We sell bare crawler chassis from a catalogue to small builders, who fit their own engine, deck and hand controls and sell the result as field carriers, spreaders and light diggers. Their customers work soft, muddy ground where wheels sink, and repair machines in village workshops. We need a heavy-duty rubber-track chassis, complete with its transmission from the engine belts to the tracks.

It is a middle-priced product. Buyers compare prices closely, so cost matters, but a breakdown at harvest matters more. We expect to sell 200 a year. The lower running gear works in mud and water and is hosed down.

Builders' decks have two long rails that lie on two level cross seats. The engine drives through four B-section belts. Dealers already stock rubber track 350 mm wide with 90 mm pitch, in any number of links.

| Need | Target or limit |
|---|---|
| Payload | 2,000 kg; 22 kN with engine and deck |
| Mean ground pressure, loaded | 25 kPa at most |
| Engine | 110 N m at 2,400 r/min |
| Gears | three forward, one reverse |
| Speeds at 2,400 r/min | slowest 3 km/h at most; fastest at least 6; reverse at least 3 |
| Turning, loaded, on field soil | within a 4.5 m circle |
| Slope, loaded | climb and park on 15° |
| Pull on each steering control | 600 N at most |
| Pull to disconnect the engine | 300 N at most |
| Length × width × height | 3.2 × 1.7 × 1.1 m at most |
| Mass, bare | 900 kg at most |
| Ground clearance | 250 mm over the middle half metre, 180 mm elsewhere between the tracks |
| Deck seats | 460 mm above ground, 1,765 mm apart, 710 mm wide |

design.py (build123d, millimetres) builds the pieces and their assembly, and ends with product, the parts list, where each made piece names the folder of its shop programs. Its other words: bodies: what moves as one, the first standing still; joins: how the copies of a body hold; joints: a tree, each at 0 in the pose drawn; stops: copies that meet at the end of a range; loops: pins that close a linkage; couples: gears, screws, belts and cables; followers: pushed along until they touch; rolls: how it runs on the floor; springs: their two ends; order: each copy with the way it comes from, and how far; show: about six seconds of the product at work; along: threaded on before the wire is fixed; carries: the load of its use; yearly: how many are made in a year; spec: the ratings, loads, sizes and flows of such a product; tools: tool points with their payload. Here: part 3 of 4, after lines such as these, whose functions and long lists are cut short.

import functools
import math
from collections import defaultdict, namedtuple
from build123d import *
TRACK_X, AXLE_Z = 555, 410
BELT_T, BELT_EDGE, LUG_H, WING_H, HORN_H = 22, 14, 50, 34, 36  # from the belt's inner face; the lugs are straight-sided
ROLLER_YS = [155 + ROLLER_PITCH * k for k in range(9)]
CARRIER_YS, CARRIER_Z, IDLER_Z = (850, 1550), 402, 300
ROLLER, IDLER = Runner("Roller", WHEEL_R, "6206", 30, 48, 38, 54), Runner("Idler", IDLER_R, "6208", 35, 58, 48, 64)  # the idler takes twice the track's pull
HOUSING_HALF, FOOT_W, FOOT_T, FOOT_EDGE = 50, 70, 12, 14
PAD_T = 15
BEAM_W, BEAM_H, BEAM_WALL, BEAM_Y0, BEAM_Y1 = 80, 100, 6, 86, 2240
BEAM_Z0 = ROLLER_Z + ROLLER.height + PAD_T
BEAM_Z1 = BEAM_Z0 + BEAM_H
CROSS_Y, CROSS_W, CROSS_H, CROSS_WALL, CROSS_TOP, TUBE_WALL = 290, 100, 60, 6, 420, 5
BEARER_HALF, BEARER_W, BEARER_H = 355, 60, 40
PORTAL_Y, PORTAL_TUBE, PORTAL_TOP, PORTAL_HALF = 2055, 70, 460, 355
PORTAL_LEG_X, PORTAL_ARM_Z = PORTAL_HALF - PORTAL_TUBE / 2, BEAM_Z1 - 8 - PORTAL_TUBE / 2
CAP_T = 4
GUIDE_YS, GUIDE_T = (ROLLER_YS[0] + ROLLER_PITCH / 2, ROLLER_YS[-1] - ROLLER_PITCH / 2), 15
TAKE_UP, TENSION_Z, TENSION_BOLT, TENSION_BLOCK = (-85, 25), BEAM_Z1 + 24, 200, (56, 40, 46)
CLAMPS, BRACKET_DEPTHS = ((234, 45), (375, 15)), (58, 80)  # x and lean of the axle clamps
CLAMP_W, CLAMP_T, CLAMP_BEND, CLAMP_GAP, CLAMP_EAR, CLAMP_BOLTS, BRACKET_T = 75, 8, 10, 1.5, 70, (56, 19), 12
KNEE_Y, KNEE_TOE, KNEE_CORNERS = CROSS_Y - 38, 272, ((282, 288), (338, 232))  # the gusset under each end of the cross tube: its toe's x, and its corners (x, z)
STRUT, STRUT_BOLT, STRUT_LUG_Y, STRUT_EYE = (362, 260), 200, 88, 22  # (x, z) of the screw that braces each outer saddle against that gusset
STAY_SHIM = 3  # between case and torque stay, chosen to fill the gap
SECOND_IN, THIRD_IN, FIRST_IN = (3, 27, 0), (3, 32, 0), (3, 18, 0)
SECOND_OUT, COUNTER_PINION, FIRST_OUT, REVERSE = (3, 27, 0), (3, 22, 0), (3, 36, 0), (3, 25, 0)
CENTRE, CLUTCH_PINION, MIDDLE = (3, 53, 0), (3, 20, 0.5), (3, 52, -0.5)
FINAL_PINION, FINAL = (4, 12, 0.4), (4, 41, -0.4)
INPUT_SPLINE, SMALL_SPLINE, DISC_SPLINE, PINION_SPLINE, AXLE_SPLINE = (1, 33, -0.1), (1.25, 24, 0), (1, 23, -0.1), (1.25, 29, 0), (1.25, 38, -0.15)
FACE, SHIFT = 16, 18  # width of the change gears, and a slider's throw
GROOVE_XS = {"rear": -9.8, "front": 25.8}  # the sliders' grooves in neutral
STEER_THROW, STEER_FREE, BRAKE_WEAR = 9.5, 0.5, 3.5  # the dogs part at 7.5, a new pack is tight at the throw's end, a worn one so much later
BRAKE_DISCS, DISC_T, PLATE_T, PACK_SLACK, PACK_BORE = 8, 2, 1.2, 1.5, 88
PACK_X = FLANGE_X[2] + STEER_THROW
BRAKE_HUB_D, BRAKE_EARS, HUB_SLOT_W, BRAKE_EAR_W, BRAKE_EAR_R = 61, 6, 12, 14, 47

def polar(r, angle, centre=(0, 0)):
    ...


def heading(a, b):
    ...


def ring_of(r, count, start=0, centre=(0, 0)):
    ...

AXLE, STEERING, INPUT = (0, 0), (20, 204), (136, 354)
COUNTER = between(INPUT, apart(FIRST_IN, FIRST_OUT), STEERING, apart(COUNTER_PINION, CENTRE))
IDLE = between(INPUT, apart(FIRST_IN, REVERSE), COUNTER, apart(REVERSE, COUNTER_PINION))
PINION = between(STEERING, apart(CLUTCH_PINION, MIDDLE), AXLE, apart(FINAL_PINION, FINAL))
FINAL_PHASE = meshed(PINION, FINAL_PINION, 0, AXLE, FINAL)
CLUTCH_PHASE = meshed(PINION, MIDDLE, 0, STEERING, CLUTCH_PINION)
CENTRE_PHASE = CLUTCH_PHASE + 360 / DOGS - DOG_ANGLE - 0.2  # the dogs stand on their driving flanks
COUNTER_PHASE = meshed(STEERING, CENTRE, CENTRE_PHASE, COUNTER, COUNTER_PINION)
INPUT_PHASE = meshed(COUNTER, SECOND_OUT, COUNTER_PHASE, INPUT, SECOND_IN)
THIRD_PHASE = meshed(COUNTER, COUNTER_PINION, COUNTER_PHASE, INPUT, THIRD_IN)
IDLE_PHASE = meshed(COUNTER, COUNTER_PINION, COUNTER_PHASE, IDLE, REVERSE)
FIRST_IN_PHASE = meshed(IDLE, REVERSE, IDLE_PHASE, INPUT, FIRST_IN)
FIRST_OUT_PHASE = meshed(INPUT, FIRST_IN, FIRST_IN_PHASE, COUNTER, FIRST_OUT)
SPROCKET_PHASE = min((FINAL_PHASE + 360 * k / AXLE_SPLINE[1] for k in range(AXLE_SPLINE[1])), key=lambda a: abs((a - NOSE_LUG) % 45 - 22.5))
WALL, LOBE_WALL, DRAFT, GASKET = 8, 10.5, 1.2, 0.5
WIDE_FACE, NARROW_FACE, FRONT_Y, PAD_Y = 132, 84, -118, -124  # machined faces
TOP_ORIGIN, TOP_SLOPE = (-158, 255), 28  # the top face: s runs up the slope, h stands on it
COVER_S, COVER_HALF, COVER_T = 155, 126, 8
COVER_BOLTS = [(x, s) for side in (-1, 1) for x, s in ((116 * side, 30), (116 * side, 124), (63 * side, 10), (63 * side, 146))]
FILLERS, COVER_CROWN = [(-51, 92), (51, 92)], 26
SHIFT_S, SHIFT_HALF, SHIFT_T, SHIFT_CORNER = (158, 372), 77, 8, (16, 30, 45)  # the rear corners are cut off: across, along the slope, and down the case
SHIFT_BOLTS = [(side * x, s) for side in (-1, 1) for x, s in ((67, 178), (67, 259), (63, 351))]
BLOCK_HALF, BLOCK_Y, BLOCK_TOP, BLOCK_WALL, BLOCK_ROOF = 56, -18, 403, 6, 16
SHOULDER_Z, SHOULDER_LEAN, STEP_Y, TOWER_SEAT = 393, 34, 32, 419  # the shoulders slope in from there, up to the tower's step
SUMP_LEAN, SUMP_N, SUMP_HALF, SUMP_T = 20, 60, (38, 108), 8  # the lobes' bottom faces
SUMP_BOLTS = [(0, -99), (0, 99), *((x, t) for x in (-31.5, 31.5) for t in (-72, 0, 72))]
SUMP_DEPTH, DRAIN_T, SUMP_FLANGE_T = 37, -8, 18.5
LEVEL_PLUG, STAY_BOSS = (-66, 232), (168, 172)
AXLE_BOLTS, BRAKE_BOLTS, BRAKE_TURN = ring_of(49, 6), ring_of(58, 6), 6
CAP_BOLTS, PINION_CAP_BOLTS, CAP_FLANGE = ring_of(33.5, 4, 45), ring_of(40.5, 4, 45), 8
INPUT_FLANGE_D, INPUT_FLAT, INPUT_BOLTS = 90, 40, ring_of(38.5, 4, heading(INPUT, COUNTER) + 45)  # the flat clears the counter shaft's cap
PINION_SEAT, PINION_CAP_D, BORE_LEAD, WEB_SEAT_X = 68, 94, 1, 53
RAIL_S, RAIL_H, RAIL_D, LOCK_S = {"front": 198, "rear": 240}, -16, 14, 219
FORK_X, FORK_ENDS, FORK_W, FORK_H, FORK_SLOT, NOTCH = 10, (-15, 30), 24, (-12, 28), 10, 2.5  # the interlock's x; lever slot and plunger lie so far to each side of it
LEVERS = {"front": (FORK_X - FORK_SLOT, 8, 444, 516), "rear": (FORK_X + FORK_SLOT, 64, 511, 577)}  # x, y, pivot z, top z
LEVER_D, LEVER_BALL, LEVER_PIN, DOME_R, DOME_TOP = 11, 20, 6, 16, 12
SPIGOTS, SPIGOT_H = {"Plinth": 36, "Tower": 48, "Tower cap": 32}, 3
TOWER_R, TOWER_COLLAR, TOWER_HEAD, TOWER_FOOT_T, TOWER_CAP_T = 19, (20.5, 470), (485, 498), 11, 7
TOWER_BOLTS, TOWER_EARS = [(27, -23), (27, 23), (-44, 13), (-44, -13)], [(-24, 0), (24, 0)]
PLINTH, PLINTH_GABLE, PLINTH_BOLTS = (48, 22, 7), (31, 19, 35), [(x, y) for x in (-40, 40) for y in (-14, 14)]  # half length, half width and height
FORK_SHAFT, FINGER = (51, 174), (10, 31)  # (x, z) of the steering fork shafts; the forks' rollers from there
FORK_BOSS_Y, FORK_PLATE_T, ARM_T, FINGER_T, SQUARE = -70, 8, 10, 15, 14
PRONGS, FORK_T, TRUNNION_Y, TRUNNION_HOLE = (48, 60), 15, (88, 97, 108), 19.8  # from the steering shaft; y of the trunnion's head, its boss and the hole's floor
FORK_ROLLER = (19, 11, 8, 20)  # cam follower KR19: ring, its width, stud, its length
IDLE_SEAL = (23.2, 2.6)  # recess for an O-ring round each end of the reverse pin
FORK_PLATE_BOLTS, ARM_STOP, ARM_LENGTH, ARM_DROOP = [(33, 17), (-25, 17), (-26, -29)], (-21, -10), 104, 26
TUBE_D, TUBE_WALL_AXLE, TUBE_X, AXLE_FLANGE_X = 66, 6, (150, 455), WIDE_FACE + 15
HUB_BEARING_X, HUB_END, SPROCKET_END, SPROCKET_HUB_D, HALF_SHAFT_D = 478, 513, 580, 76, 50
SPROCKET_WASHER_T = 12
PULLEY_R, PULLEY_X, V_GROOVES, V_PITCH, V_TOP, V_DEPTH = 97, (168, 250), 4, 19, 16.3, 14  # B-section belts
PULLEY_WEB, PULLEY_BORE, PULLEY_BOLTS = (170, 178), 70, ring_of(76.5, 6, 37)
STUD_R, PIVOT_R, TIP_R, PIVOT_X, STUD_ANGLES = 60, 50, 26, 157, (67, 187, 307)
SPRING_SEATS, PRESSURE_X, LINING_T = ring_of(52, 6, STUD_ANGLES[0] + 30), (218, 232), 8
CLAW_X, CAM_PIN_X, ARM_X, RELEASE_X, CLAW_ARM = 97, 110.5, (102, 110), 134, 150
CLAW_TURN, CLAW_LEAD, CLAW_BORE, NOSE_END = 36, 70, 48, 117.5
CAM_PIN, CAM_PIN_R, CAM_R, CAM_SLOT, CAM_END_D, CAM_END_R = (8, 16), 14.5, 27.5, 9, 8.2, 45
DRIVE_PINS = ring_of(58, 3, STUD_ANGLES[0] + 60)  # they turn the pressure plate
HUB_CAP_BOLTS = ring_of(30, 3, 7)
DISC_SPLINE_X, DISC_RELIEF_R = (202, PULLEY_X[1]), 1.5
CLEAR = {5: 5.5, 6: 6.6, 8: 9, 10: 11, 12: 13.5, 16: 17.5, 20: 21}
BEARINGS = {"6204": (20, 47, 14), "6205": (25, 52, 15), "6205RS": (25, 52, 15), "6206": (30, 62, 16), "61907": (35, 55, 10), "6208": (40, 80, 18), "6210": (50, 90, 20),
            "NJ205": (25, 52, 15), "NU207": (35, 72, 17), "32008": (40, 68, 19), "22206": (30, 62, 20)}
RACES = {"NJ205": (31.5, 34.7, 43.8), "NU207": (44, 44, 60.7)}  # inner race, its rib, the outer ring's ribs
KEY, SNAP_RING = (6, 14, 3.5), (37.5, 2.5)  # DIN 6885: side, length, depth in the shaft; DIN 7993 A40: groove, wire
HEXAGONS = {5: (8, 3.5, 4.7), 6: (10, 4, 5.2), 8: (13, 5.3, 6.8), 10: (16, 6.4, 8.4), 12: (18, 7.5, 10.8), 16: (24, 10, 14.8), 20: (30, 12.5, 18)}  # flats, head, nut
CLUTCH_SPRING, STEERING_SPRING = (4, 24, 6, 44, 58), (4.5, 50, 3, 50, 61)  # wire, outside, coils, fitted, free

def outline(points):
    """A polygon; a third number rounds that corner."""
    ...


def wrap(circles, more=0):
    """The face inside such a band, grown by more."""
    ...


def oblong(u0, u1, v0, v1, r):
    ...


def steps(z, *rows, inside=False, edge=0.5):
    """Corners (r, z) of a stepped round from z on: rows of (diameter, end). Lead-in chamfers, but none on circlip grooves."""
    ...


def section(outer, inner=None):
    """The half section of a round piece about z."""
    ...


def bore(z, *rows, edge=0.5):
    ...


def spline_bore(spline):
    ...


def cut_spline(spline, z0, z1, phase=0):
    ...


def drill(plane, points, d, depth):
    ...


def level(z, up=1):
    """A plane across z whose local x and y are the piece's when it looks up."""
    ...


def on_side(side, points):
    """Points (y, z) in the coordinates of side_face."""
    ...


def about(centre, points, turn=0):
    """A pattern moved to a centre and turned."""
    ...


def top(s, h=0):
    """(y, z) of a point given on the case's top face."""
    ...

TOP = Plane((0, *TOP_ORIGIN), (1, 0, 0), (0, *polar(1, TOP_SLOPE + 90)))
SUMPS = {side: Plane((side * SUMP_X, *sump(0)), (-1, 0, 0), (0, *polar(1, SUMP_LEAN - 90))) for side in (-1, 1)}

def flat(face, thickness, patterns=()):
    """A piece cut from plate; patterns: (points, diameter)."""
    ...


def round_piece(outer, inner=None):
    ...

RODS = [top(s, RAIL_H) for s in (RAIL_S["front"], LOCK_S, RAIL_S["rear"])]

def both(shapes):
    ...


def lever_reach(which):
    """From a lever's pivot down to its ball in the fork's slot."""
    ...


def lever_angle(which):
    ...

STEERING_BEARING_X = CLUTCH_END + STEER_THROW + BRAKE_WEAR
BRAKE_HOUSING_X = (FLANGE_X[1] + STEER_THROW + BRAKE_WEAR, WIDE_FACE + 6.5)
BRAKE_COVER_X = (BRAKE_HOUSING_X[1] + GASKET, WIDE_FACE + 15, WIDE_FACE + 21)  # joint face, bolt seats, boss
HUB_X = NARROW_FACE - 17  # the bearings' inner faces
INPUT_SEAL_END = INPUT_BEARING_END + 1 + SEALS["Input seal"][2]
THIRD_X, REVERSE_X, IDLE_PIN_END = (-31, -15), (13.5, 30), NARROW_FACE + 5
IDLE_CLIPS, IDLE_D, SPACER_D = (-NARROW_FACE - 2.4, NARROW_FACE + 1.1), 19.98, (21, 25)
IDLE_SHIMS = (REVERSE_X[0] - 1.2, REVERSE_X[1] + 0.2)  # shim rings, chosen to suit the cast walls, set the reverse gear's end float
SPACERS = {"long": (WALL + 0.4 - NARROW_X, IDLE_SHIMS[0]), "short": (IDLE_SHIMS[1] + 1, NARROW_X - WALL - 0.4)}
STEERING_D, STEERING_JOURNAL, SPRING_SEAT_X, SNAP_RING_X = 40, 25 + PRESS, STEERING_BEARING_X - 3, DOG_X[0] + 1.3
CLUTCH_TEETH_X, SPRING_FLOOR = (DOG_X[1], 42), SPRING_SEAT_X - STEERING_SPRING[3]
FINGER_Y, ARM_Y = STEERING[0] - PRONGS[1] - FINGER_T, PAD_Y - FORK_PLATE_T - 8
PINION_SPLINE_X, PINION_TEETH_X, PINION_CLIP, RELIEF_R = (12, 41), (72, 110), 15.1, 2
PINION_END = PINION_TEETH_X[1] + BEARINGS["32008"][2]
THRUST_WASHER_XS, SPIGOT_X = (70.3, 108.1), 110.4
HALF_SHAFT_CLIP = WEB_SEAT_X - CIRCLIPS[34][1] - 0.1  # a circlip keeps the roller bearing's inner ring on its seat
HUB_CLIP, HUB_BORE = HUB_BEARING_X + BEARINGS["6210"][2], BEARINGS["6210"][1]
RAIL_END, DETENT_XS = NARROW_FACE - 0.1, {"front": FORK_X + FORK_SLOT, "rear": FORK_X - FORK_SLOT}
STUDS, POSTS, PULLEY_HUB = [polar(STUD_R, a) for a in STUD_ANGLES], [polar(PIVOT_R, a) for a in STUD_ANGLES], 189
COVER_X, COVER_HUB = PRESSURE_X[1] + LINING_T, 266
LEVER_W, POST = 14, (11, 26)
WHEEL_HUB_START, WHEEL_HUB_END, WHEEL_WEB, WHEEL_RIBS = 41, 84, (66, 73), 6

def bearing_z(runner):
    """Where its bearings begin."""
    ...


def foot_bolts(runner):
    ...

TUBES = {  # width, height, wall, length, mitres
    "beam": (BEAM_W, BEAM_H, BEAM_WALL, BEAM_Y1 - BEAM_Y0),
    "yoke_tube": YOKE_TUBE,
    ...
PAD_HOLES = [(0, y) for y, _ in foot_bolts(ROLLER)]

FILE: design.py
STRIP_HOLES = [(0, y + b) for y in ROLLER_YS for _, b in PAD_HOLES]
YOKE_HOLES = [(0, IDLER_Z - BEAM_Z0 - BEAM_H / 2 + b) for b, _ in foot_bolts(IDLER)]


def make_roller_strip():
    """Tapped for the nine roller housings."""
    return flat(wrap(oblong(-28, 28, BEAM_Y0, ROLLER_YS[-1] + ROLLER.bolts + 20, 3)), PAD_T, [(STRIP_HOLES, 12)])


def make_carrier_pad():
    return flat(wrap(oblong(-FOOT_W / 2 - 3, FOOT_W / 2 + 3, -ROLLER.bolts - 19, ROLLER.bolts + 19, 6)), PAD_T, [(PAD_HOLES, 12)])


def make_yoke_plate():
    return flat(wrap(oblong(-BEAM_W / 2 - 2, BEAM_W / 2 + 2, -BEAM_H / 2 - 2, YOKE_HOLES[1][1] + 15, 6)), PAD_T, [(YOKE_HOLES, 12)])


def make_tension_block():
    width, thick, height = TENSION_BLOCK
    with BuildPart() as block:
        with Locations((0, height / 2, thick / 2)):
            Box(width, height, thick)
        drill(level(thick), [(0, TENSION_Z - BEAM_Z1)], 20, thick)
    return block.part


def make_track_guide():
    """A skid between the guide horns, which keeps the track on."""
    low, high = LUG_H + 14, BEAM_Z0 - PAD_T
    return flat(outline([(-40, high), (-55, low + 22, 10), (-38, low, 20), (38, low, 20), (55, low + 22, 10), (40, high)]), GUIDE_T)


def strap_bend():
    """The angle of the clamp strap's two tight bends, and the place of their centre."""
    height, reach = CLAMP_GAP + CLAMP_T + CLAMP_BEND, TUBE_D / 2 + CLAMP_T + CLAMP_BEND
    return math.degrees(math.acos(height / reach)), (math.sqrt(reach**2 - height**2), height)


STRAP_HOLES = [(u * CLAMP_BOLTS[0], v * CLAMP_BOLTS[1]) for u in (-1, 1) for v in (-1, 1)]


def strap_section(ear):
    angle, centre = strap_bend()
    edges = []
    for r, bend, z in ((TUBE_D / 2, CLAMP_BEND + CLAMP_T, CLAMP_GAP), (TUBE_D / 2 + CLAMP_T, CLAMP_BEND, CLAMP_GAP + CLAMP_T)):
        edges.append(Edge.make_three_point_arc(polar(r, 90 - angle), (0, r), polar(r, 90 + angle)))
        half = [Edge.make_three_point_arc(*(polar(bend, 270 - angle * f, centre) for f in (0, 0.5, 1))), Edge.make_line((centre[0], z), (ear, z))]
        edges += both(half)
    return Face(Wire(edges + both([Edge.make_line((ear, CLAMP_GAP), (ear, CLAMP_GAP + CLAMP_T))])))


def make_clamp_strap():
    """Half of an axle clamp: it arches over +z, the axle runs along y. The ears stay apart, so that its bolts squeeze the tube."""
    with BuildPart() as strap:
        extrude(Plane.XZ * strap_section(CLAMP_EAR), CLAMP_W / 2, both=True)
        drill(level(CLAMP_GAP + CLAMP_T), STRAP_HOLES, CLEAR[10], CLAMP_T)
    return strap.part


def saddle_bracket(lean, depth):
    """In (y, z) from the axle: from the back of the lower strap to the cross tube, and under it."""
    angle, centre = strap_bend()
    turn = lambda u, v: about(AXLE, [(u, -v)], lean)[0]
    (y0, y1), z0, z1 = (CROSS_Y - CROSS_W / 2, CROSS_Y + CROSS_W / 2 - 12), CROSS_TOP - AXLE_Z - CROSS_H, CROSS_TOP - AXLE_Z - 10
    ear, r = CLAMP_GAP + CLAMP_T, TUBE_D / 2 + CLAMP_T
    body = [AXLE, turn(-14, r + 14), (70, -depth, 30), (y0, -depth - 20, 30), (y1, z0 - 12), (y1, z0), (y0, z0), (y0, z1), turn(CLAMP_EAR + 8, ear + 4), turn(CLAMP_EAR + 8, ear), turn(centre[0] + 2, ear), turn(r - 5, 24)]
    return flat(outline(body) - Face(Wire.make_circle(r)), BRACKET_T)


def make_inner_bracket():
    return saddle_bracket(CLAMPS[0][1], BRACKET_DEPTHS[0])


def make_outer_bracket():
    return saddle_bracket(CLAMPS[1][1], BRACKET_DEPTHS[1])


def bracket_underside(y):
    """The height of the outer bracket's lower edge."""
    return AXLE_Z + (make_outer_bracket() & Solid.make_box(0.01, 400, BRACKET_T, Plane((y, -200, 0)))).bounding_box().min.Y


def make_knee_plate():
    """In (x, z): between cross tube, post and beam, slotted for the outer bracket and tapped for the strut's screw."""
    high, post, beam, (x, half), slot = CROSS_TOP - CROSS_H, TRACK_X - CROSS_H / 2, TRACK_X - BEAM_W / 2, (CLAMPS[1][0], BRACKET_T / 2 + 0.25), math.floor(bracket_underside(KNEE_Y))
    (x0, z0), (x1, z1) = KNEE_CORNERS
    edge = [(KNEE_TOE, high), (x0, z0, 20), (x1, z1, 20), (beam, z1), (beam, BEAM_Z1 - 12), (beam - 6, BEAM_Z1 + 6, 6), (post, BEAM_Z1 + 12), (post, high)]
    return flat(outline(edge + [(x + half, high), (x + half, slot), (x - half, slot), (x - half, high)]), PAD_T, [([STRUT], 20)])


def make_strut_lug():
    """In (x, z): it hangs from the outer bracket's inner face."""
    (x, z), face, low = STRUT, CLAMPS[1][0] - BRACKET_T / 2, math.floor(bracket_underside(STRUT_LUG_Y + BRACKET_T)) - 1
    leg = outline([(x - STRUT_EYE, z), (x + STRUT_EYE, z), (face + BRACKET_T, low), (face, low), (face, low + 50), (face - 10, low + 50), (x - STRUT_EYE, low, 40)])
    return flat(leg + Pos(x, z) * Face(Wire.make_circle(STRUT_EYE)), BRACKET_T, [([STRUT], CLEAR[20])])


def make_torque_stay():
    """In (y, z) from the axle: from the bearer's top to the boss behind the gear case."""
    z = CROSS_TOP + BEARER_H - AXLE_Z
    foot = outline([(CROSS_Y - 26, z), (CROSS_Y + 26, z), (CROSS_Y + 26, z + 12), polar(22, 50, STAY_BOSS), polar(22, 230, STAY_BOSS)])
    return flat(foot + Pos(*STAY_BOSS) * Face(Wire.make_circle(22)), BRACKET_T, [([STAY_BOSS], CLEAR[16])])


# ---- Bought parts
def hexagon(flats):
    return outline(ring_of(flats / math.sqrt(3), 6, 30))


def hex_bolt(d, length):
    flats, head, _ = HEXAGONS[d]
    with BuildPart() as bolt:
        extrude(hexagon(flats), head)
        revolve(section([(flats / 2, 0), (flats * 0.58, 0.14 * head), (flats * 0.58, 0.86 * head), (flats / 2, head)]), Axis.Z, mode=Mode.INTERSECT)
        revolve(section([(d / 2 - 0.6, -length), (d / 2, 0.6 - length), (d / 2, 0)]), Axis.Z)
    return bolt.part


def socket_screw(length):
    with BuildPart() as screw:
        revolve(section([(2.4, -length), (3, 0.6 - length), (3, 0), (5, 0), (5, 6)]), Axis.Z)
        extrude(Pos(0, 0, 2.7) * hexagon(5), 3.3, mode=Mode.SUBTRACT)
    return screw.part


def hex_nut(d, height=0):
    flats, height = HEXAGONS[d][0], height or HEXAGONS[d][2]
    with BuildPart() as nut:
        extrude(hexagon(flats), height)
        revolve(section([(flats / 2, 0), (flats * 0.58, 0.06 * flats), (flats * 0.58, height - 0.06 * flats), (flats / 2, height)], [(d / 2, 0), (d / 2, height)]), Axis.Z, mode=Mode.INTERSECT)
    return nut.part


def nylon_nut(d, height):
    flats, _, body = HEXAGONS[d]
    with BuildPart() as nut:
        add(hex_nut(d))
        revolve(section([(0.47 * flats, body), (0.4 * flats, height)], [(d / 2, body), (d / 2, height)]), Axis.Z)
    return nut.part


def make_flange_nut():
    """DIN 6923 M20; the teeth under its flange are left off"""
    with BuildPart() as nut:
        add(hex_nut(20, 20))
        revolve(section([(21.4, 0), (21.4, 3), (15, 5.8)], [(10, 0), (10, 5.8)]), Axis.Z)
    return nut.part


def sleeve(inside, outside, length):
    return round_piece(steps(0, (outside, length), edge=0), bore(0, (inside, length), edge=0))


def dowel(d, length):
    return round_piece(steps(0, (d, length), edge=0.1 * d))


def bearing_ring(size, inner):
    d, outside, width = BEARINGS[size]
    r, middle = round(d + 0.32 * (outside - d), 1) / 2, width / 2
    race = lambda r, half: [(r, 0), (r, middle - half), (r - 1.5, middle - half + 1.5), (r - 1.5, middle + half - 1.5), (r, middle + half), (r, width)]  # balls or spherical rollers are one row on the outer ring
    return round_piece(race(r, 0.3 * width), [(d / 2, 0), (d / 2, width)]) if inner else round_piece([(outside / 2, 0), (outside / 2, width)], race(r + 0.3, 0.3 * width + 0.1))


def roller_ring(size, inner):
    """An NJ bearing's inner ring has its one rib at z = 0; the rollers are one row on the outer ring"""
    (d, outside, width), (race, rib, lips) = BEARINGS[size], (v / 2 for v in RACES[size])
    if inner:
        return round_piece(([(rib, 0), (rib, 3), (race, 3)] if rib > race else [(race - 0.5, 0), (race, 1.5)]) + [(race, width - 1.5), (race - 0.5, width)], [(d / 2, 0), (d / 2, width)])
    return round_piece([(outside / 2, 0), (outside / 2, width)], [(lips, 0), (lips, 3.05), (race + 0.05, 3.05), (race + 0.05, width - 3), (lips, width - 3), (lips, width)])


def taper_ring(size, inner):
    """The cup's back face is at z = 0; the rollers are one row on the cone"""
    d, outside, width = BEARINGS[size]
    race = lambda z, play=0: (outside / 2 - 5.5 + z * math.tan(math.radians(14)) - play, z)
    if inner:
        return round_piece([(d / 2 + 4.5, 0), (d / 2 + 4.5, 2), race(1.5, 0.03), race(width - 4.5, 0.03), (d / 2 + 7.5, width - 3), (d / 2 + 7.5, width)], [(d / 2, 0), (d / 2, width)])
    return round_piece([(outside / 2, 0), (outside / 2, width - 4.5)], [race(0), race(width - 4.5)])


def make_follower_stud():
    """It bears on z = 0, and its stud points to -z."""
    ring, width, d, length = FORK_ROLLER
    return round_piece(steps(-length, (d, 0), (ring - 4, 1.5), (ring - 8, width - 0.5), (ring - 4, width + 1), edge=0))


def make_follower_ring():
    """The needles are one row on it"""
    ring, width = FORK_ROLLER[:2]
    return round_piece(steps(0.5, (ring, width + 0.5)), bore(0.5, (ring - 3.8, 1.55), (ring - 7.95, width - 0.55), (ring - 3.8, width + 0.5), edge=0))


def make_snap_ring():
    groove, wire = SNAP_RING
    with BuildPart() as ring:
        revolve(Plane.XZ * Pos((groove + wire) / 2, 0) * Face(Wire.make_circle(wire / 2)), Axis.Z, 348)
    return ring.part


def make_brake_disc():
    """A steel core with lugs for the hub's slots, and a sintered lining with oil grooves on each face."""
    r, hole = PACK_BORE / 2 - 1, BRAKE_HUB_D / 2 + 0.2
    with BuildPart() as disc:
        extrude(Face(Wire.make_circle(r), [Wire.make_circle(hole)]), DISC_T)
        with PolarLocations(hole - 1.5, BRAKE_EARS):
            Box(6, HUB_SLOT_W - 0.4, DISC_T, align=(Align.CENTER, Align.CENTER, Align.MIN))
        with Locations((0, 0, 0), (0, 0, DISC_T)), PolarLocations((r + hole) / 2, 2 * BRAKE_EARS, 15):
            Box(r - hole + 2, 1.5, 0.6, mode=Mode.SUBTRACT)
    return disc.part


NEEDLE_BEARING_BORE = 20  # shaft diameter, inside the needles
NEEDLE_BEARING_OD = 26  # outside diameter, once pressed in
NEEDLE_BEARING_L = 16  # width
NEEDLE_BEARING_NEEDLE = 2  # needle diameter
NEEDLE_BEARING_N = 26  # needles
NEEDLE_BEARING_WALL = 1.0  # cup wall


def make_needle_bearing_cup():
    with BuildPart() as cup:
        Cylinder(NEEDLE_BEARING_OD / 2, NEEDLE_BEARING_L)
        fillet(cup.edges().filter_by(GeomType.CIRCLE), 0.8 * NEEDLE_BEARING_WALL)  # drawn and rolled over
        Cylinder(NEEDLE_BEARING_OD / 2 - NEEDLE_BEARING_WALL, NEEDLE_BEARING_L - 2 * NEEDLE_BEARING_WALL, mode=Mode.SUBTRACT)
        Cylinder(NEEDLE_BEARING_BORE / 2 + 0.2 * NEEDLE_BEARING_NEEDLE, NEEDLE_BEARING_L, mode=Mode.SUBTRACT)  # the lips keep the cage in
    return Pos(0, 0, NEEDLE_BEARING_L / 2) * cup.part


def make_needle_bearing_needles():
    middle, room = (NEEDLE_BEARING_BORE + NEEDLE_BEARING_NEEDLE) / 2, NEEDLE_BEARING_L - 2 * NEEDLE_BEARING_WALL
    with BuildPart() as needles:
        Cylinder(middle + 0.25 * NEEDLE_BEARING_NEEDLE, room - 0.2)  # the cage
        Cylinder(middle - 0.2 * NEEDLE_BEARING_NEEDLE, room, mode=Mode.SUBTRACT)
        with PolarLocations(middle, NEEDLE_BEARING_N):
            Cylinder(NEEDLE_BEARING_NEEDLE / 2 - 0.01, room - 0.4 * NEEDLE_BEARING_NEEDLE - 0.6)
    return Pos(0, 0, NEEDLE_BEARING_L / 2) * needles.part


def lip_seal(d, outside, width):
    r, rim = d / 2, outside / 2
    return round_piece([(r + 1, 0), (rim, 0), (rim, width), (rim - 1.5, width), (rim - 1.5, 1.8), (r + 2.2, 1.8), (r + 2.2, width - 1), (r + 0.8, width - 1), (r, width - 2.2), (r + 1, 2.5)], [(r, 0.8)])


def circlip(groove, t, lug, back, hole, gap):
    r, across = groove / 2, gap / 2 + hole
    with BuildPart() as ring:
        with BuildSketch() as face:
            with Locations((0, 0.2 * back)):
                Circle(r + 0.8 * back)
            with Locations((-across, -0.6 * r), (across, -0.6 * r)):
                Rectangle(2 * hole, r + lug, align=(Align.CENTER, Align.MAX))
            Circle(r + lug, mode=Mode.INTERSECT)
            Circle(r, mode=Mode.SUBTRACT)
            Rectangle(gap, r + 2 * lug, align=(Align.CENTER, Align.MAX), mode=Mode.SUBTRACT)
            fillet(face.vertices(), 0.15 * back)
            with Locations(*((x, -math.sqrt((r + lug - hole) ** 2 - across**2)) for x in (-across, across))):
                Circle(hole / 2, mode=Mode.SUBTRACT)
        extrude(amount=t)
    return ring.part


def bore_circlip(groove, t, lug, back, hole, gap):
    r, eyes = groove / 2, [(x * (gap / 2 + hole), lug / 2 + 0.8 - groove / 2) for x in (-1, 1)]
    with BuildPart() as ring:
        with BuildSketch():
            Circle(r)
            with Locations((0, -0.2 * back)):
                Circle(r - 0.8 * back, mode=Mode.SUBTRACT)
            with Locations(*eyes):
                Circle(hole + 0.2)
                Circle(hole / 2, mode=Mode.SUBTRACT)
            Rectangle(gap, groove, align=(Align.CENTER, Align.MAX), mode=Mode.SUBTRACT)
        extrude(amount=t)
    return ring.part


def coil_spring(wire, outside, coils, fitted, free):
    return sleeve(outside - 2 * wire, outside, fitted)


def make_clutch_spring():
    return coil_spring(*CLUTCH_SPRING)


def make_steering_spring():
    return coil_spring(*STEERING_SPRING)

def make_filler_cap():
    """Red breather and filler cap, M20 x 1.5."""
    with BuildPart() as cap:
        revolve(section([(9.4, -9), (10, -8.4), (10, 0), (13, 0), (13, 3), (11, 3), (11, 8), (18, 9), (18, 17), (10, 19), (9, 22)]), Axis.Z)
        drill(level(20), ring_of(20, 8), 9, 12)
    return cap.part


def make_lever_boot():
    """Grips the lever's stub, and its lip slides on the housing's dome; the pivot is the origin."""
    grip, lip = LEVER_D / 2 - 0.3, polar(DOME_R - 0.1, 35)
    return round_piece([(lip[0] + 1, lip[1]), (16, 11.5), (16, 13.5), (9.5, 17.5), (11, 19.5), (11, 22), (8, 25), (7.5, 29)], [lip, (12.6, 12), (7.3, 16.5), (7.3, 18), (8.6, 20.5), (grip, 24), (grip, 29)])


def make_screw_plug():
    with BuildPart() as plug:
        revolve(section([(6.4, -12), (7, -11.4), (7, 0), (9.5, 0), (9.5, 3)]), Axis.Z)
        extrude(Pos(0, 0, 3) * hexagon(13), 6)
    return plug.part


def make_clutch_disc():
    """Lined driven plate; its hub slides on the input shaft's spline."""
    hub, end, lining = DISC_SPLINE_X[0] + 4, COVER_X - 2, PRESSURE_X[1]
    with BuildPart() as disc:
        revolve(section([(20, hub), (20, lining + 2), (44, lining + 2), (44, lining), (67, lining), (67, COVER_X), (44, COVER_X), (44, end)], bore(hub, (spline_bore(DISC_SPLINE), end))), Axis.Z)
        cut_spline(DISC_SPLINE, hub, end)
    return disc.part


def make_plunger_body():
    with BuildPart() as body:
        revolve(section([(4.2, -19), (5, -18.2), (5, -0.8), (4.2, 0)], [(0, -19), (0, -11.76), (3.05, -11.76), (3.05, -0.36), (2.95, -0.36), (2.95, 0)]), Axis.Z)
        with Locations((0, 0, -18)):
            Box(20, 1.6, 2, mode=Mode.SUBTRACT)
    return body.part


def make_plunger_ball():
    with BuildPart() as ball:
        with Locations((0, 0, -1)):
            Sphere(3)
    return ball.part


# ---- Layout: each copy's place and body, what joins it, and its step in the order of assembly
PLACES, BODIES, JOINS, STEPS = defaultdict(list), defaultdict(list, frame=[]), [], [[]]
JOINTS, COUPLES, FOLLOWERS, LOOPS, STOPS, SPRINGS = [], [], [], [], [], []
SIDES = {"left": -1, "right": 1}
X, Y, Z = Vector(1, 0, 0), Vector(0, 1, 0), Vector(0, 0, 1)
BOX = Pos(0, 0, AXLE_Z)
UP_SLOPE, OFF_TOP = TOP.y_dir, TOP.z_dir


def place(piece, where, body="frame"):
    PLACES[piece].append(where.location if isinstance(where, Plane) else where)
    BODIES[body].append(copy := f"{piece}-{len(PLACES[piece])}")
    return copy


def step(copies, *moves):
    """The straight moves lead from the place outward."""
    moves = [[round(v, 3) for v in move] for move in moves]
    way = {"path": moves} if len(moves) > 1 else {"from": [round(v, 5) for v in Vector(moves[0]).normalized()], "travel": round(Vector(moves[0]).length)} if moves else {}
    STEPS[-1].append({"put": copies, **way})


def fit(piece, where, *moves, body="frame", **joins):
    """One copy: its place, its way in, and what it is pressed into or welded to."""
    copy = place(piece, where, body)
    step([copy], *moves)
    JOINS.extend([copy, other, how] for how, others in joins.items() for other in ([others] if isinstance(others, str) else others))
    return copy


def begin_group():
    STEPS.append([])


def end_group(name, *moves):
    inner = STEPS.pop()
    STEPS[-1].append({"group": name, "steps": inner})
    step(["@" + name], *moves)


def screws(piece, plane, points, body="frame", travel=0):
    """Screws or nuts that come straight down on a plane."""
    copies = [place(piece, plane.location * Pos(*p), body) for p in points]
    step(copies, plane.z_dir * (travel or int(piece.rpartition("x")[2]) + 15))
    return copies


def on_axis(centre, x=0, side=1, turn=0, z=AXLE_Z):
    """A plane square to a cross shaft at (y, z), x from the middle, looking to that side."""
    return Plane((side * x, centre[0], z + centre[1]), (0, *polar(1, turn)), (side, 0, 0))


def lifted(plane):
    return Plane(BOX * plane.location)


def bearing(size, plane, shaft, seat, inner, outer="frame", travel=60):
    """Its rings are pressed on the shaft, or into the seat, where these are named."""
    rings = [place(f"Bearing {size} inner", plane, inner), place(f"Bearing {size} outer", plane, outer)]
    step(rings, plane.z_dir * travel)
    JOINS.extend([ring, other, "press"] for ring, other in zip(rings, (shaft, seat)) if other)
    return rings


def ring(size, which, plane, move, body="frame", **joins):
    """One ring of a roller bearing that comes apart."""
    return fit(f"Bearing {size} {which}", plane, move, body=body, **joins)


def joint(name, kind, on, at, axis, limits=None, **more):
    JOINTS.append({"name": name, "type": kind, "on": on, "moves": name, "at": [round(v, 3) for v in at], "axis": [round(v, 5) for v in axis], **({"range": limits} if limits else {}), **more})


def mesh(follows, drive, wheel, driver, teeth, drivers):
    COUPLES.append({"follows": follows, "drive": drive, "ratio": -drivers[1] / teeth[1], "between": [wheel, driver]})


def by_top(centre):
    """The way of a large gear from that shaft out through the rear opening."""
    return Vector(0, *top(262, -70)) - Vector(0, *centre), OFF_TOP * 200


MESH_WAY = heading(PINION, AXLE) + 18  # a final gear leaves its pinion along the flanks


def lay_final_drives():
    """Returns the middle gears."""
    middles = {}
    for name, side in SIDES.items():
        out = X * side
        ring("NU207", "outer", on_axis(AXLE, WEB_SEAT_X, side), out * 110, press="Gear case-1")
        ring("32008", "outer", on_axis(PINION, WEB_SEAT_X, side), out * 110, press="Gear case-1")
        middles[name] = fit("Middle gear", on_axis(PINION, 0, side), out * -33, Vector(0, *STEERING) - Vector(0, *PINION), *by_top(STEERING), body=f"{name} pinion")
        joint(f"{name} pinion", "hinge", "frame", on_axis(PINION, 90, side).origin, X)
        joint(f"{name} sprocket", "hinge", "frame", on_axis(AXLE, 90, side).origin, X)
    for name, side in SIDES.items():
        out, body, outer = X * side, f"{name} pinion", on_axis(PINION, -PINION_END, -side)
        begin_group()
        shaft = fit("Pinion shaft", on_axis(PINION, 0, side), body=body)
        ring("32008", "inner", on_axis(PINION, WEB_SEAT_X, side), out * -70, body, press=shaft)
        ring("32008", "inner", outer, out * 30, body, press=shaft)
        end_group(f"{name} pinion shaft", out * 140)
        fit("Circlip 38", on_axis(PINION, PINION_CLIP + 0.1, side), out * -12, Vector(0, *STEERING) - Vector(0, *PINION), *by_top(STEERING), body=body)
        ring("32008", "outer", outer, out * 40)
        fit("Pinion gasket", on_axis(PINION, WIDE_FACE, side), out * 30)
        fit("Pinion cap", on_axis(PINION, 0, side), out * 30)
        screws("Bolt M6x16", on_axis(PINION, WIDE_FACE + CAP_FLANGE, side), PINION_CAP_BOLTS)
        begin_group()
        final = fit("Final gear", on_axis(AXLE, 0, side, FINAL_PHASE), body=f"{name} sprocket")
        for x, way in zip(THRUST_WASHER_XS, (-1, 1)):
            fit("Thrust washer", on_axis(AXLE, x, side), out * way * 20, body=f"{name} sprocket")
        end_group(f"{name} final gear", Vector(0, *polar(8, MESH_WAY)), SUMPS[side].z_dir * 200)
        mesh(f"{name} sprocket", body, final, shaft, FINAL, FINAL_PINION)
        face = lifted(SUMPS[side])
        fit("Sump gasket", face, face.z_dir * 60)
        fit("Sump", face.offset(GASKET), face.z_dir * 60)
        screws("Socket screw M6x16", face.offset(GASKET + SUMP_T), SUMP_BOLTS, travel=60)
        for seat, point in ((face.offset(GASKET + SUMP_DEPTH), (0, DRAIN_T)), (on_axis(LEVEL_PLUG, WIDE_FACE, side), (0, 0))):
            screws("Sealing ring", seat, [point], travel=30)
            screws("Screw plug", seat.offset(1.5), [point], travel=30)
    return middles


STEER_SWING = round(math.degrees(math.asin((FINGER[0] + STEER_FREE + STEER_THROW) / math.hypot(*FINGER)) - math.atan2(*FINGER)), 1)


def lay_steering_fork(name, side):
    """It goes in from above and back into its boss; its shaft and arm follow from the front. Returns a roller."""
    out, arm, pivot = X * side, f"{name} steering", Vector(side * FORK_SHAFT[0], 0, AXLE_Z + FORK_SHAFT[1])
    middle = pivot + out * FINGER[0] + Y * STEERING[0]
    begin_group()
    fork = fit("Steering fork", Plane(middle - X * FORK_T / 2, Y, X), body=arm)
    fit("Steering finger", Plane(pivot + Y * (FINGER_Y + FINGER_T * (side > 0)), out, Y * -side), Y * -30, body=arm, weld=fork)
    fit("Fork trunnion", Plane(pivot, X, Y), Y * 30, body=arm, weld=fork)
    for way in (-1, 1):
        seat = Plane(middle + Z * FINGER[1] + Y * way * PRONGS[0], X, Y * -way)
        follower = [place(f"Follower {part}", seat, arm) for part in ("stud", "ring")]
        step(follower, seat.z_dir * 25, Z * 40)
        fit("Nut M8", Plane(middle + Z * FINGER[1] + Y * way * PRONGS[1], X, Y * way), Y * way * 30, body=arm)
    end_group(f"{name} fork", Y * -13, out * -20, Z * 50, Vector(0, 75, 45), Z * 85, OFF_TOP * 150)
    plate = lambda y, t: Plane(pivot + Y * (y + t * (side > 0)), out, Y * -side)
    along = lambda y, p=(0, 0), way=1: Plane(pivot + Vector(side * p[0], y, p[1]), X, Y * way)
    begin_group()
    fit("Fork shaft", along(0), body=arm)
    fit("O ring", along(PAD_Y + 13.4), Y * 120, body=arm)
    end_group(f"{name} fork shaft", Y * -130)
    begin_group()
    cover = fit("Fork plate", plate(PAD_Y - FORK_PLATE_T, FORK_PLATE_T))
    fit("Fork boss", along(PAD_Y - FORK_PLATE_T, way=-1), Y * -30, weld=cover)
    stop = fit("Dowel 8x24", along(PAD_Y, ARM_STOP, -1), Y * -40, press=cover)
    end_group(f"{name} fork plate", Y * -50)
    screws("Bolt M8x20", along(PAD_Y - FORK_PLATE_T, way=-1), [(side * x, z) for x, z in FORK_PLATE_BOLTS])
    lever_arm = fit("Steering arm", plate(ARM_Y - ARM_T, ARM_T), Y * -40, body=arm)
    fit("Large washer", along(ARM_Y - ARM_T, way=-1), Y * -20, body=arm)
    screws("Bolt M8x16", along(ARM_Y - ARM_T - 2, way=-1), [(0, 0)], arm)
    joint(arm, "hinge", "frame", pivot + Y * PAD_Y, Y * side, [0, STEER_SWING], holds_by="hand")
    STOPS.append({"joint": arm, "at": 0, "between": [lever_arm, stop]})
    return follower[1]


def lay_steering(rollers, middles):
    centre = fit("Centre gear", on_axis(STEERING, turn=CENTRE_PHASE), *by_top(STEERING), body="steering shaft")
    key = Vector(0, *polar(1, CENTRE_PHASE))
    begin_group()
    shaft = fit("Steering shaft", on_axis(STEERING, turn=CENTRE_PHASE), body="steering shaft")
    fit("Key", Plane(on_axis(STEERING).origin + key * (STEERING_D / 2 - KEY[2]), X, key), key * 20, body="steering shaft", press=shaft)
    end_group("steering shaft", X * -300)
    fit("Snap ring", on_axis(STEERING, SNAP_RING_X), X * 150, body="steering shaft")
    joint("steering shaft", "hinge", "frame", on_axis(STEERING).origin, X)
    mesh("steering shaft", "counter shaft", centre, "Counter pinion-1", CENTRE, COUNTER_PINION)
    for name, side in SIDES.items():
        out, clutch = X * side, f"{name} clutch"
        at = lambda x, turn=CLUTCH_PHASE: on_axis(STEERING, x, side, turn)
        pinion = fit("Clutch pinion", at(0), out * 160, body=clutch)
        spring = fit("Steering spring", at(SPRING_FLOOR), out * 90, body="steering shaft")
        fit("Spring seat", at(SPRING_SEAT_X), out * 40, body="steering shaft")
        fit("Shim ring 25", at(STEERING_BEARING_X - 1), out * 40, body="steering shaft")
        ring("NJ205", "inner", at(STEERING_BEARING_X), out * 40, "steering shaft", press=shaft)
        fit("Brake gasket", at(WIDE_FACE, BRAKE_TURN), out * 30)
        fit("Brake housing", at(0, BRAKE_TURN), out * 70)
        for k in range(BRAKE_DISCS):
            x = PACK_X + k * (DISC_T + PLATE_T)
            if k:
                fit("Brake plate", at(x - PLATE_T, BRAKE_TURN), out * 60)
            disc = fit("Brake disc", at(x), out * 60, body="steering shaft")
            if not k:
                STOPS.extend([{"joint": clutch, "at": 0, "between": [pinion, centre]}, {"joint": clutch, "at": STEER_THROW, "between": [pinion, disc]}])
        fit("Brake gasket", at(BRAKE_HOUSING_X[1], BRAKE_TURN), out * 30)
        begin_group()
        cup = fit("Brake cover", at(0, BRAKE_TURN))
        ring("NJ205", "outer", at(STEERING_BEARING_X), out * -50, press=cup)
        end_group(f"{name} brake cover", out * 50)
        screws("Bolt M8x25", at(BRAKE_COVER_X[1], BRAKE_TURN), BRAKE_BOLTS)
        joint(clutch, "slide", "steering shaft", at(60).origin, out, [0, STEER_THROW])
        mesh(f"{name} pinion", "steering shaft", middles[name], pinion, MIDDLE, CLUTCH_PINION)
        SPRINGS.append({"copy": spring, "from": [clutch, list(at(SPRING_FLOOR).origin)], "to": ["steering shaft", list(at(SPRING_SEAT_X).origin)]})
        FOLLOWERS.append({"joint": clutch, "between": [pinion, rollers[name]], "toward": -1})


def lay_change_gears():
    counter = on_axis(COUNTER, turn=COUNTER_PHASE)
    second = fit("Second wheel", counter, X * 12, OFF_TOP * 200, body="counter shaft")
    fit("First wheel", on_axis(COUNTER, turn=FIRST_OUT_PHASE), X * -12, OFF_TOP * 200, body="counter shaft")
    pinion = fit("Counter pinion", counter, Vector(0, *polar(9, heading(STEERING, COUNTER))), OFF_TOP * 200, body="counter shaft")
    counter_shaft = fit("Counter shaft", counter, X * 190, body="counter shaft")
    begin_group()
    reverse = fit("Reverse gear", on_axis(IDLE, turn=IDLE_PHASE), body="reverse gear")
    needles = [place(piece, on_axis(IDLE, (sum(REVERSE_X) - NEEDLE_BEARING_L) / 2), body) for piece, body in (("Needle cup", "reverse gear"), ("Needle row", "frame"))]
    step(needles, X * 30)
    JOINS.append([needles[0], reverse, "press"])
    end_group("reverse gear", X * 18, OFF_TOP * 200)
    for which in SPACERS:
        fit(f"{which.title()} spacer", on_axis(IDLE), UP_SLOPE * 3, OFF_TOP * 60, X * math.copysign(5, -SPACERS[which][0]), OFF_TOP * 140)
    for x in IDLE_SHIMS:
        fit("Shim ring", on_axis(IDLE, x), UP_SLOPE * 3, OFF_TOP * 60, X * math.copysign(5, x - sum(REVERSE_X) / 2), OFF_TOP * 140)
    fit("Reverse pin", on_axis(IDLE), X * 200)
    for side in SIDES.values():
        fit("O ring 20", on_axis(IDLE, NARROW_FACE - IDLE_SEAL[1] + 1.1, side), X * side * 30)
        fit("Shim ring", on_axis(IDLE, NARROW_FACE, side), X * side * 30)
    for z in IDLE_CLIPS:
        fit("Circlip 20", on_axis(IDLE, z + 0.05), X * math.copysign(20, z))
    begin_group()
    slider = fit("Second slider", on_axis(INPUT, -SHIFT, turn=INPUT_PHASE), body="rear slider")
    fit("Third ring", on_axis(INPUT, -SHIFT, turn=THIRD_PHASE), X * 50, body="rear slider", press=slider)  # it is shrunk on warm
    end_group("rear slider", X * SHIFT, OFF_TOP * 150)
    fit("First slider", on_axis(INPUT, turn=FIRST_IN_PHASE), OFF_TOP * 150, body="front slider")
    shaft = fit("Input shaft", on_axis(INPUT, turn=INPUT_PHASE), X * 200, body="input shaft")
    for centre, copy, body in ((COUNTER, counter_shaft, "counter shaft"), (INPUT, shaft, "input shaft")):
        joint(body, "hinge", "frame", on_axis(centre).origin, X)
        for side in SIDES.values():
            drive_end = centre == INPUT and side > 0
            bearing("22206" if drive_end else "6205", on_axis(centre, HUB_X, side), copy, None, body, travel=230 if drive_end else 40)  # spherical rollers take the belts' pull, and the tilt it gives the shaft
    for centre in (COUNTER, INPUT):  # the caps follow once all four bearings are on, so that an anvil reaches each shaft's far end
        for side in SIDES.values():
            drive_end = centre == INPUT and side > 0
            fit("Input gasket" if drive_end else "Cap gasket", on_axis(centre, NARROW_FACE, side), X * side * (220 if drive_end else 30))
            if drive_end:
                begin_group()
                housing = fit("Input housing", on_axis(centre))
                fit("Input seal", on_axis(centre, -INPUT_SEAL_END, -1), X * -30, press=housing)
                end_group("input housing", X * 220)
            else:
                fit("Bearing cap", on_axis(centre, 0, side), X * side * 30)
            screws("Bolt M6x16", on_axis(centre, NARROW_FACE + CAP_FLANGE, side), INPUT_BOLTS if drive_end else CAP_BOLTS)
    joint("reverse gear", "hinge", "frame", on_axis(IDLE, 22).origin, X)
    mesh("counter shaft", "input shaft", second, slider, SECOND_OUT, SECOND_IN)
    mesh("reverse gear", "counter shaft", reverse, pinion, REVERSE, COUNTER_PINION)


def lay_shifting():
    face, blocks = lifted(TOP), {}
    for which, shift, moves in (("front", 0, (UP_SLOPE * -12 + OFF_TOP * 8, OFF_TOP * 120)), ("rear", -SHIFT, (OFF_TOP * 120,))):
        fork, s = f"{which} fork", RAIL_S[which]
        seat = Plane(face.from_local_coords((DETENT_XS[which] + shift, s, RAIL_H)), X, OFF_TOP)
        blocks[which] = fit(fork.capitalize(), Plane(face.origin + X * shift, UP_SLOPE, X), *moves, body=fork)
        rod = fit(f"{which.title()} rail", on_axis(top(s, RAIL_H)), X * 190)
        nose = seat.location * Pos(0, 0, RAIL_D / 2 + 0.2) * Rot(180, 0, 0)
        plunger = [place("Plunger body", nose, fork), place("Plunger ball", nose * Pos(0, 0, -0.75), f"{which} detent")]
        step(plunger, OFF_TOP * 40)
        limits = [-SHIFT - shift, SHIFT - shift]
        joint(fork, "slide", "frame", seat.origin, X, limits, holds_by=[plunger[1], rod])
        joint(f"{which} slider", "slide", "input shaft", on_axis(INPUT, GROOVE_XS[which] + shift).origin, X, limits)
        joint(f"{which} detent", "slide", fork, nose.position, OFF_TOP, [0, 1.25])
        COUPLES.append({"follows": f"{which} slider", "drive": fork, "ratio": 1, "between": ["First slider-1" if which == "front" else "Second slider-1", blocks[which]]})
        FOLLOWERS.append({"joint": f"{which} detent", "between": [plunger[1], rod], "toward": -1})
        if which == "front":
            fit("Lock rod", on_axis(RODS[1], turn=TOP_SLOPE), X * 190)
            tip = face.from_local_coords((FORK_X, s + FORK_W / 2 - NOTCH + 0.5, RAIL_H))
            pin = fit("Lock pin", Plane(tip, X, UP_SLOPE), UP_SLOPE * 22, OFF_TOP * 60, body="interlock")
            joint("interlock", "slide", "frame", tip, UP_SLOPE, [0, NOTCH - 0.5])
            FOLLOWERS.append({"joint": "interlock", "between": [pin, blocks[which]], "toward": -1})
    for side in SIDES.values():
        fit("Keeper gasket", on_axis(RODS[1], NARROW_FACE, side, TOP_SLOPE), X * side * 30)
        fit("Rail keeper", on_axis(RODS[1], NARROW_FACE + GASKET, side, TOP_SLOPE), X * side * 30)
        screws("Bolt M6x16", on_axis(RODS[1], NARROW_FACE + GASKET + CAP_T, side), [(0, 0)])
    fit("Top gasket", face, OFF_TOP * 80)
    fit("Top cover", face.offset(GASKET), OFF_TOP * 80)
    screws("Bolt M8x18", face.offset(GASKET + COVER_T), COVER_BOLTS)
    fit("Shift gasket", face, OFF_TOP * 80)
    begin_group()  # the shift cover takes its levers on the bench, and their balls drop into the forks as it goes on
    fit("Shift cover", face.offset(GASKET))
    for which, name, lean in (("front", "short lever", 0), ("rear", "tall lever", lever_angle("rear"))):
        x, y, z, _ = LEVERS[which]
        pivot, angle = Vector(x, y, AXLE_Z + z), lever_angle(which)
        stand = Plane(pivot, Y.cross(Z.rotate(Axis.Y, lean)), Z.rotate(Axis.Y, lean))
        at = lambda z: Plane((x, y, AXLE_Z + z))
        begin_group()  # the joint faces of plinth, tower and cap take liquid sealant
        if lean:
            fit("Tower", at(0))
            begin_group()
        housing = fit("Tower cap", at(TOWER_HEAD[1])) if lean else fit("Plinth", at(BLOCK_TOP))
        rod = fit(name.capitalize(), stand, Z * -100, body=name)
        STEPS[-1][-1] |= {"turn": {"at": list(pivot), "axis": [0, 1, 0], "angle": -lean}} if lean else {}
        fit(f"Dowel {LEVER_PIN}x{2 * DOME_R}", Plane(pivot - Y * DOME_R, X, Y), Y * 70, press=housing)
        if lean:
            end_group("tower cap", Z * (SPIGOT_H + 0.5), stand.z_dir * 150)
            screws("Socket screw M6x16", at(TOWER_HEAD[1] + TOWER_CAP_T), TOWER_EARS)
        fit("Lever boot", stand, stand.z_dir * 70, body=name, press=rod)
        end_group(name, Z * (SPIGOT_H - 1), stand.z_dir * 200)
        if lean:
            screws("Socket screw M6x20", at(TOWER_SEAT + TOWER_FOOT_T), TOWER_BOLTS)
        else:
            screws("Socket screw M6x16", at(BLOCK_TOP + PLINTH[2]), PLINTH_BOLTS)
        joint(name, "hinge", "frame", pivot, Y, [-angle - lean, angle - lean], **({} if lean else {"after": {"tall lever": -lever_angle("rear")}}))
        LOOPS.append({"between": [f"{which} fork", name], "type": "slot", "at": list(pivot - stand.z_dir * lever_reach(which)), "axis": [0, 1, 0], "along": [0, 0, 1]})
    end_group("shift cover", OFF_TOP * 80)
    screws("Bolt M8x18", face.offset(GASKET + SHIFT_T), SHIFT_BOLTS)
    screws("Filler cap", face.offset(GASKET + COVER_CROWN), FILLERS, travel=30)


PLATE_LIFT, LEVER_SWING = 1.9, 11


def lay_clutch_pulley():
    at = lambda x, side=1, turn=0: on_axis(INPUT, side * x, side, turn)
    begin_group()
    claw = fit("Release claw", at(0, turn=-CLAW_TURN / 2), body="clutch")
    begin_group()  # the cup takes its bearing first; a sleeve through the cup then presses the inner ring on the claw
    thrust = fit("Thrust cup", at(0), body="clutch")
    bearing("61907", at(RELEASE_X), claw, thrust, "clutch", "clutch", -30)
    end_group("release bearing", X * 30)
    end_group("release claw", X * 200)
    for way in (-1, 1):
        pin = fit("Dowel {}x{}".format(*CAM_PIN), Plane(at(CAM_PIN_X).origin + Z * way * CAM_PIN_R, X, Z * way), Z * way * 30, press="Input housing-1")
    joint("clutch", "screw", "frame", at(CAM_PIN_X).origin, X, [0, CLAW_TURN], pitch=CLAW_LEAD, holds_by="hand")
    STOPS.extend({"joint": "clutch", "at": turn, "between": [claw, pin]} for turn in (0, CLAW_TURN))
    begin_group()
    pulley = fit("Pulley", at(0), body="pulley")
    bearing("6205RS", at(PULLEY_WEB[0] + 4), None, pulley, "input shaft", "pulley", 90)
    levers = []
    for k, angle in enumerate(STUD_ANGLES):
        radial, name = Vector(0, *polar(1, angle)), f"release lever {k + 1}"
        across, pivot = radial.cross(X), at(PIVOT_X).origin + radial * PIVOT_R
        begin_group()
        post = fit("Lever post", Plane(pivot + X * (PULLEY_WEB[0] - PIVOT_X), radial, -X), body="pulley")
        levers.append(fit("Release lever", Plane(pivot, radial, across), X * -30, body=name))
        fit("Dowel 5x26", Plane(pivot - across * POST[1] / 2, radial, across), across * 40, body="pulley", press=post)
        end_group(name, X * -40)
        joint(name, "hinge", "pulley", pivot, -across, [0, LEVER_SWING])
        FOLLOWERS.append({"joint": name, "between": [levers[-1], thrust], "toward": -1})
    screws("Socket screw M6x25", at(PULLEY_HUB), POSTS, "pulley", 90)
    for seat in SPRING_SEATS:
        foot = on_axis((INPUT[0] + seat[0], INPUT[1] + seat[1]), PULLEY_WEB[1])
        SPRINGS.append({"copy": fit("Clutch spring", foot, X * 90, body="pulley"), "from": ["pulley", list(foot.origin)], "to": ["pressure plate", list(foot.origin + X * CLUTCH_SPRING[3])]})
    begin_group()
    plate = fit("Pressure plate", at(0), body="pressure plate")
    for pin in screws("Dowel 10x50", at(PRESSURE_X[1] - 2, -1), on_side(-1, DRIVE_PINS), "pressure plate"):
        JOINS.append([pin, plate, "press"])
    screws("Stud M8x95", at(PRESSURE_X[1] - 2), STUDS, "pressure plate")
    screws("Thin nut M8", at(PRESSURE_X[0], -1), on_side(-1, STUDS), "pressure plate", 100)
    end_group("pressure plate", X * 130)
    seat, studs = PIVOT_X - 6, on_side(-1, STUDS)
    washer = screws("Washer M8", at(seat, -1), studs, "pressure plate", 30)[0]
    screws("Nut M8", at(seat - 1.6, -1), studs, "pressure plate", 30)
    screws("Thin nut M8", at(seat - 8.4, -1), studs, "pressure plate", 30)
    end_group("pulley", X * 150)
    joint("pressure plate", "slide", "pulley", at(PRESSURE_X[0]).origin, -X, [0, PLATE_LIFT])
    FOLLOWERS.append({"joint": "pressure plate", "between": [washer, levers[0]], "toward": -1})
    disc = fit("Clutch disc", at(0, turn=INPUT_PHASE), X * 90, body="input shaft")
    joint("pulley", "hinge", "input shaft", at(sum(PULLEY_X) / 2).origin, X, holds_by=[plate, disc], after={"clutch": CLAW_TURN})
    STOPS.append({"joint": "pressure plate", "at": 0, "between": [plate, disc]})
    cover = fit("Pulley cover", at(0), X * 60, body="pulley")
    screws("Bolt M6x16", at(PULLEY_X[1] + 6), PULLEY_BOLTS, "pulley")
    bearing("6204", at(PULLEY_X[1]), "Input shaft-1", cover, "input shaft", "pulley")
    screws("Washer M16", at(COVER_HUB - 2), [(0, 0)], "input shaft", 30)
    screws("Thin nut M16", at(COVER_HUB + 1), [(0, 0)], "input shaft", 30)
    fit("Hub cap", at(0), X * 40, body="pulley")
    screws("Bolt M5x12", at(COVER_HUB + 4), HUB_CAP_BOLTS, "pulley")


def lay_half_axle(name, side):
    out, body = X * side, f"{name} sprocket"
    at = lambda x=0, turn=SUMP_LEAN: on_axis(AXLE, x, side, turn)
    fit("Axle gasket", at(WIDE_FACE), out * 30)
    begin_group()
    flange = fit("Axle flange", at())
    tube = fit("Axle tube", at(TUBE_X[0]), out * 30, weld=flange)
    hub = fit("Axle hub", at(), out * 30, weld=tube)
    fit("Axle seal", on_axis(AXLE, 4 - WIDE_FACE, -side), out * -30, press=flange)
    shaft = fit("Half shaft", at(turn=FINAL_PHASE), out * 480, body=body)
    ring("NU207", "inner", at(WEB_SEAT_X), out * -30, body, press=shaft)
    fit("Circlip 34", at(HALF_SHAFT_CLIP + 0.05), out * -20, body=body)
    bearing("6210", at(HUB_BEARING_X), shaft, None, body, travel=120)
    fit("Bore circlip 90", at(HUB_CLIP + 0.05), out * 100)
    fit("Hub seal", at(HUB_END - 10), out * 100, press=hub)
    fit("Sprocket", at(turn=SPROCKET_PHASE), out * 110, body=body)
    fit("Sprocket washer", at(SPROCKET_END), out * 30, body=body)
    screws("Bolt M16x40", at(SPROCKET_END + SPROCKET_WASHER_T), [(0, 0)], body)
    end_group(f"{name} half axle", out * 110)
    for p in AXLE_BOLTS:
        where = at(AXLE_FLANGE_X).location * Pos(*p)
        fit("Bolt M10x25", where, out * 160, (where.position - at(AXLE_FLANGE_X).origin) * 2)


def strap_plane(side, x, lean, way):
    up = Vector(0, *polar(way, lean + 90))
    return Plane((side * x, 0, AXLE_Z), X.cross(up), up)


def lay_frame():
    """One weldment."""
    across = lambda x, y, z, side=1, turn=0: on_axis((y, z), x, side, turn, 0)
    cross = fit("Cross tube", across(-TUBES["cross_tube"][3] / 2, CROSS_Y, CROSS_TOP - CROSS_H / 2))
    bearer = fit("Bearer", across(CAP_T - BEARER_HALF, CROSS_Y, CROSS_TOP + BEARER_H / 2), Z * 60, weld=cross)
    bar = fit("Portal bar", across(-PORTAL_LEG_X, PORTAL_Y, PORTAL_TOP - PORTAL_TUBE / 2, turn=90), Z * 100)
    for name, side in SIDES.items():
        x, out = side * TRACK_X, X * side
        fit("Cross cap", across(TUBES["cross_tube"][3] / 2, CROSS_Y, CROSS_TOP - CROSS_H / 2, side), out * 30, weld=cross)
        fit("Bearer cap", across(BEARER_HALF - CAP_T, CROSS_Y, CROSS_TOP + BEARER_H / 2, side), out * 30, weld=bearer)
        fit("Torque stay", on_axis(AXLE, side * (NARROW_FACE + STAY_SHIM + BRACKET_T / 2) - BRACKET_T / 2), Z * 60, weld=bearer)
        for (clamp_x, lean), which in zip(CLAMPS, ("Inner", "Outer")):
            bracket = fit(f"{which} bracket", on_axis(AXLE, side * clamp_x - BRACKET_T / 2), Y * -120, weld=cross)
            plane = strap_plane(side, clamp_x, lean, -1)
            fit("Clamp strap", plane, plane.z_dir * -80, weld=bracket)
        upright = lambda y, thickness: Plane((0, y + thickness * (side > 0), 0), out, Y * -side)
        fit("Strut lug", upright(STRUT_LUG_Y, BRACKET_T), Z * -80, weld=bracket)
        knee = fit("Knee plate", upright(KNEE_Y, PAD_T), Z * -80, weld=[cross, bracket])
        post = fit("Cross post", Plane((x, CROSS_Y, BEAM_Z1), Y, Z), Z * -60, weld=[cross, knee])
        leg = fit("Portal leg", Plane((side * PORTAL_LEG_X, PORTAL_Y, PORTAL_TOP - PORTAL_TUBE / 2), -out, -Z), Z * -100, weld=bar)
        arm = fit("Portal arm", across(PORTAL_LEG_X, PORTAL_Y, PORTAL_ARM_Z, side, 270), out * 100, weld=leg)
        beam = fit("Beam", Plane((x, BEAM_Y0, BEAM_Z0 + BEAM_H / 2), X, Y), out * 150, weld=[post, arm, knee])
        fit("Beam cap", Plane((x, BEAM_Y0, BEAM_Z0 + BEAM_H / 2), X, -Y), Y * -30, weld=beam)
        strip = fit("Roller strip", Pos(x, 0, BEAM_Z0 - PAD_T), Z * -40, weld=beam)
        for y in GUIDE_YS:
            fit("Track guide", across(x - GUIDE_T / 2, y, 0), Z * -40, weld=strip)
        for y in CARRIER_YS:
            post = fit("Carrier post", Plane((x, y, BEAM_Z1), Y, Z), Z * 60, weld=beam)
            fit("Carrier pad", Pos(x, y, CARRIER_Z - ROLLER.height - PAD_T), Z * 40, weld=post)
        fit("Tension block", Plane((x, BEAM_Y1 - 10, BEAM_Z1), X, -Y), Z * 60, weld=beam)


def lay_roller(name, side, y, z, turn, runner, on="frame"):
    """A live axle in two sealed bearings, with a wheel on each side of the guide horns. Returns a wheel."""
    middle = Plane((side * TRACK_X, y, z), (0, *polar(1, turn)), X)
    begin_group()
    housing = fit(f"{runner.name} housing", middle, body=on)
    axle = fit(f"{runner.name} axle", middle, X * 180, body=name)
    for way in (-1, 1):
        end = Plane(middle.origin, middle.x_dir, X * way)
        bearing(runner.bearing, end.offset(bearing_z(runner)), axle, None, name, on, 90)
        fit(f"{runner.name} seal", end.offset(WHEEL_HUB_START + 1), X * way * 80, body=on, press=housing)
        wheel_copy = fit(f"{runner.name} wheel", end, X * way * 80, body=name)
        fit("Flange nut", end.offset(WHEEL_HUB_END), X * way * 40, body=name)
    end_group(name, middle.y_dir * -150)
    screws("Bolt M12x25", Plane(middle.origin + middle.y_dir * (runner.height - FOOT_T), middle.x_dir, -middle.y_dir), foot_bolts(runner), on)
    joint(name, "hinge", on, middle.origin, X)
    return wheel_copy


def lay_strut(side):
    """Screwed into the knee plate until its head meets the lug, then locked at both ends."""
    along = lambda y, way: Plane((side * STRUT[0], y, STRUT[1]), Z, Y * way)
    fit("Nut M20", along(STRUT_LUG_Y + BRACKET_T, 1), Z * -40)
    screws(f"Bolt M20x{STRUT_BOLT}", along(STRUT_LUG_Y, -1), [(0, 0)])
    screws("Nut M20", along(KNEE_Y + PAD_T, 1), [(0, 0)], travel=40)
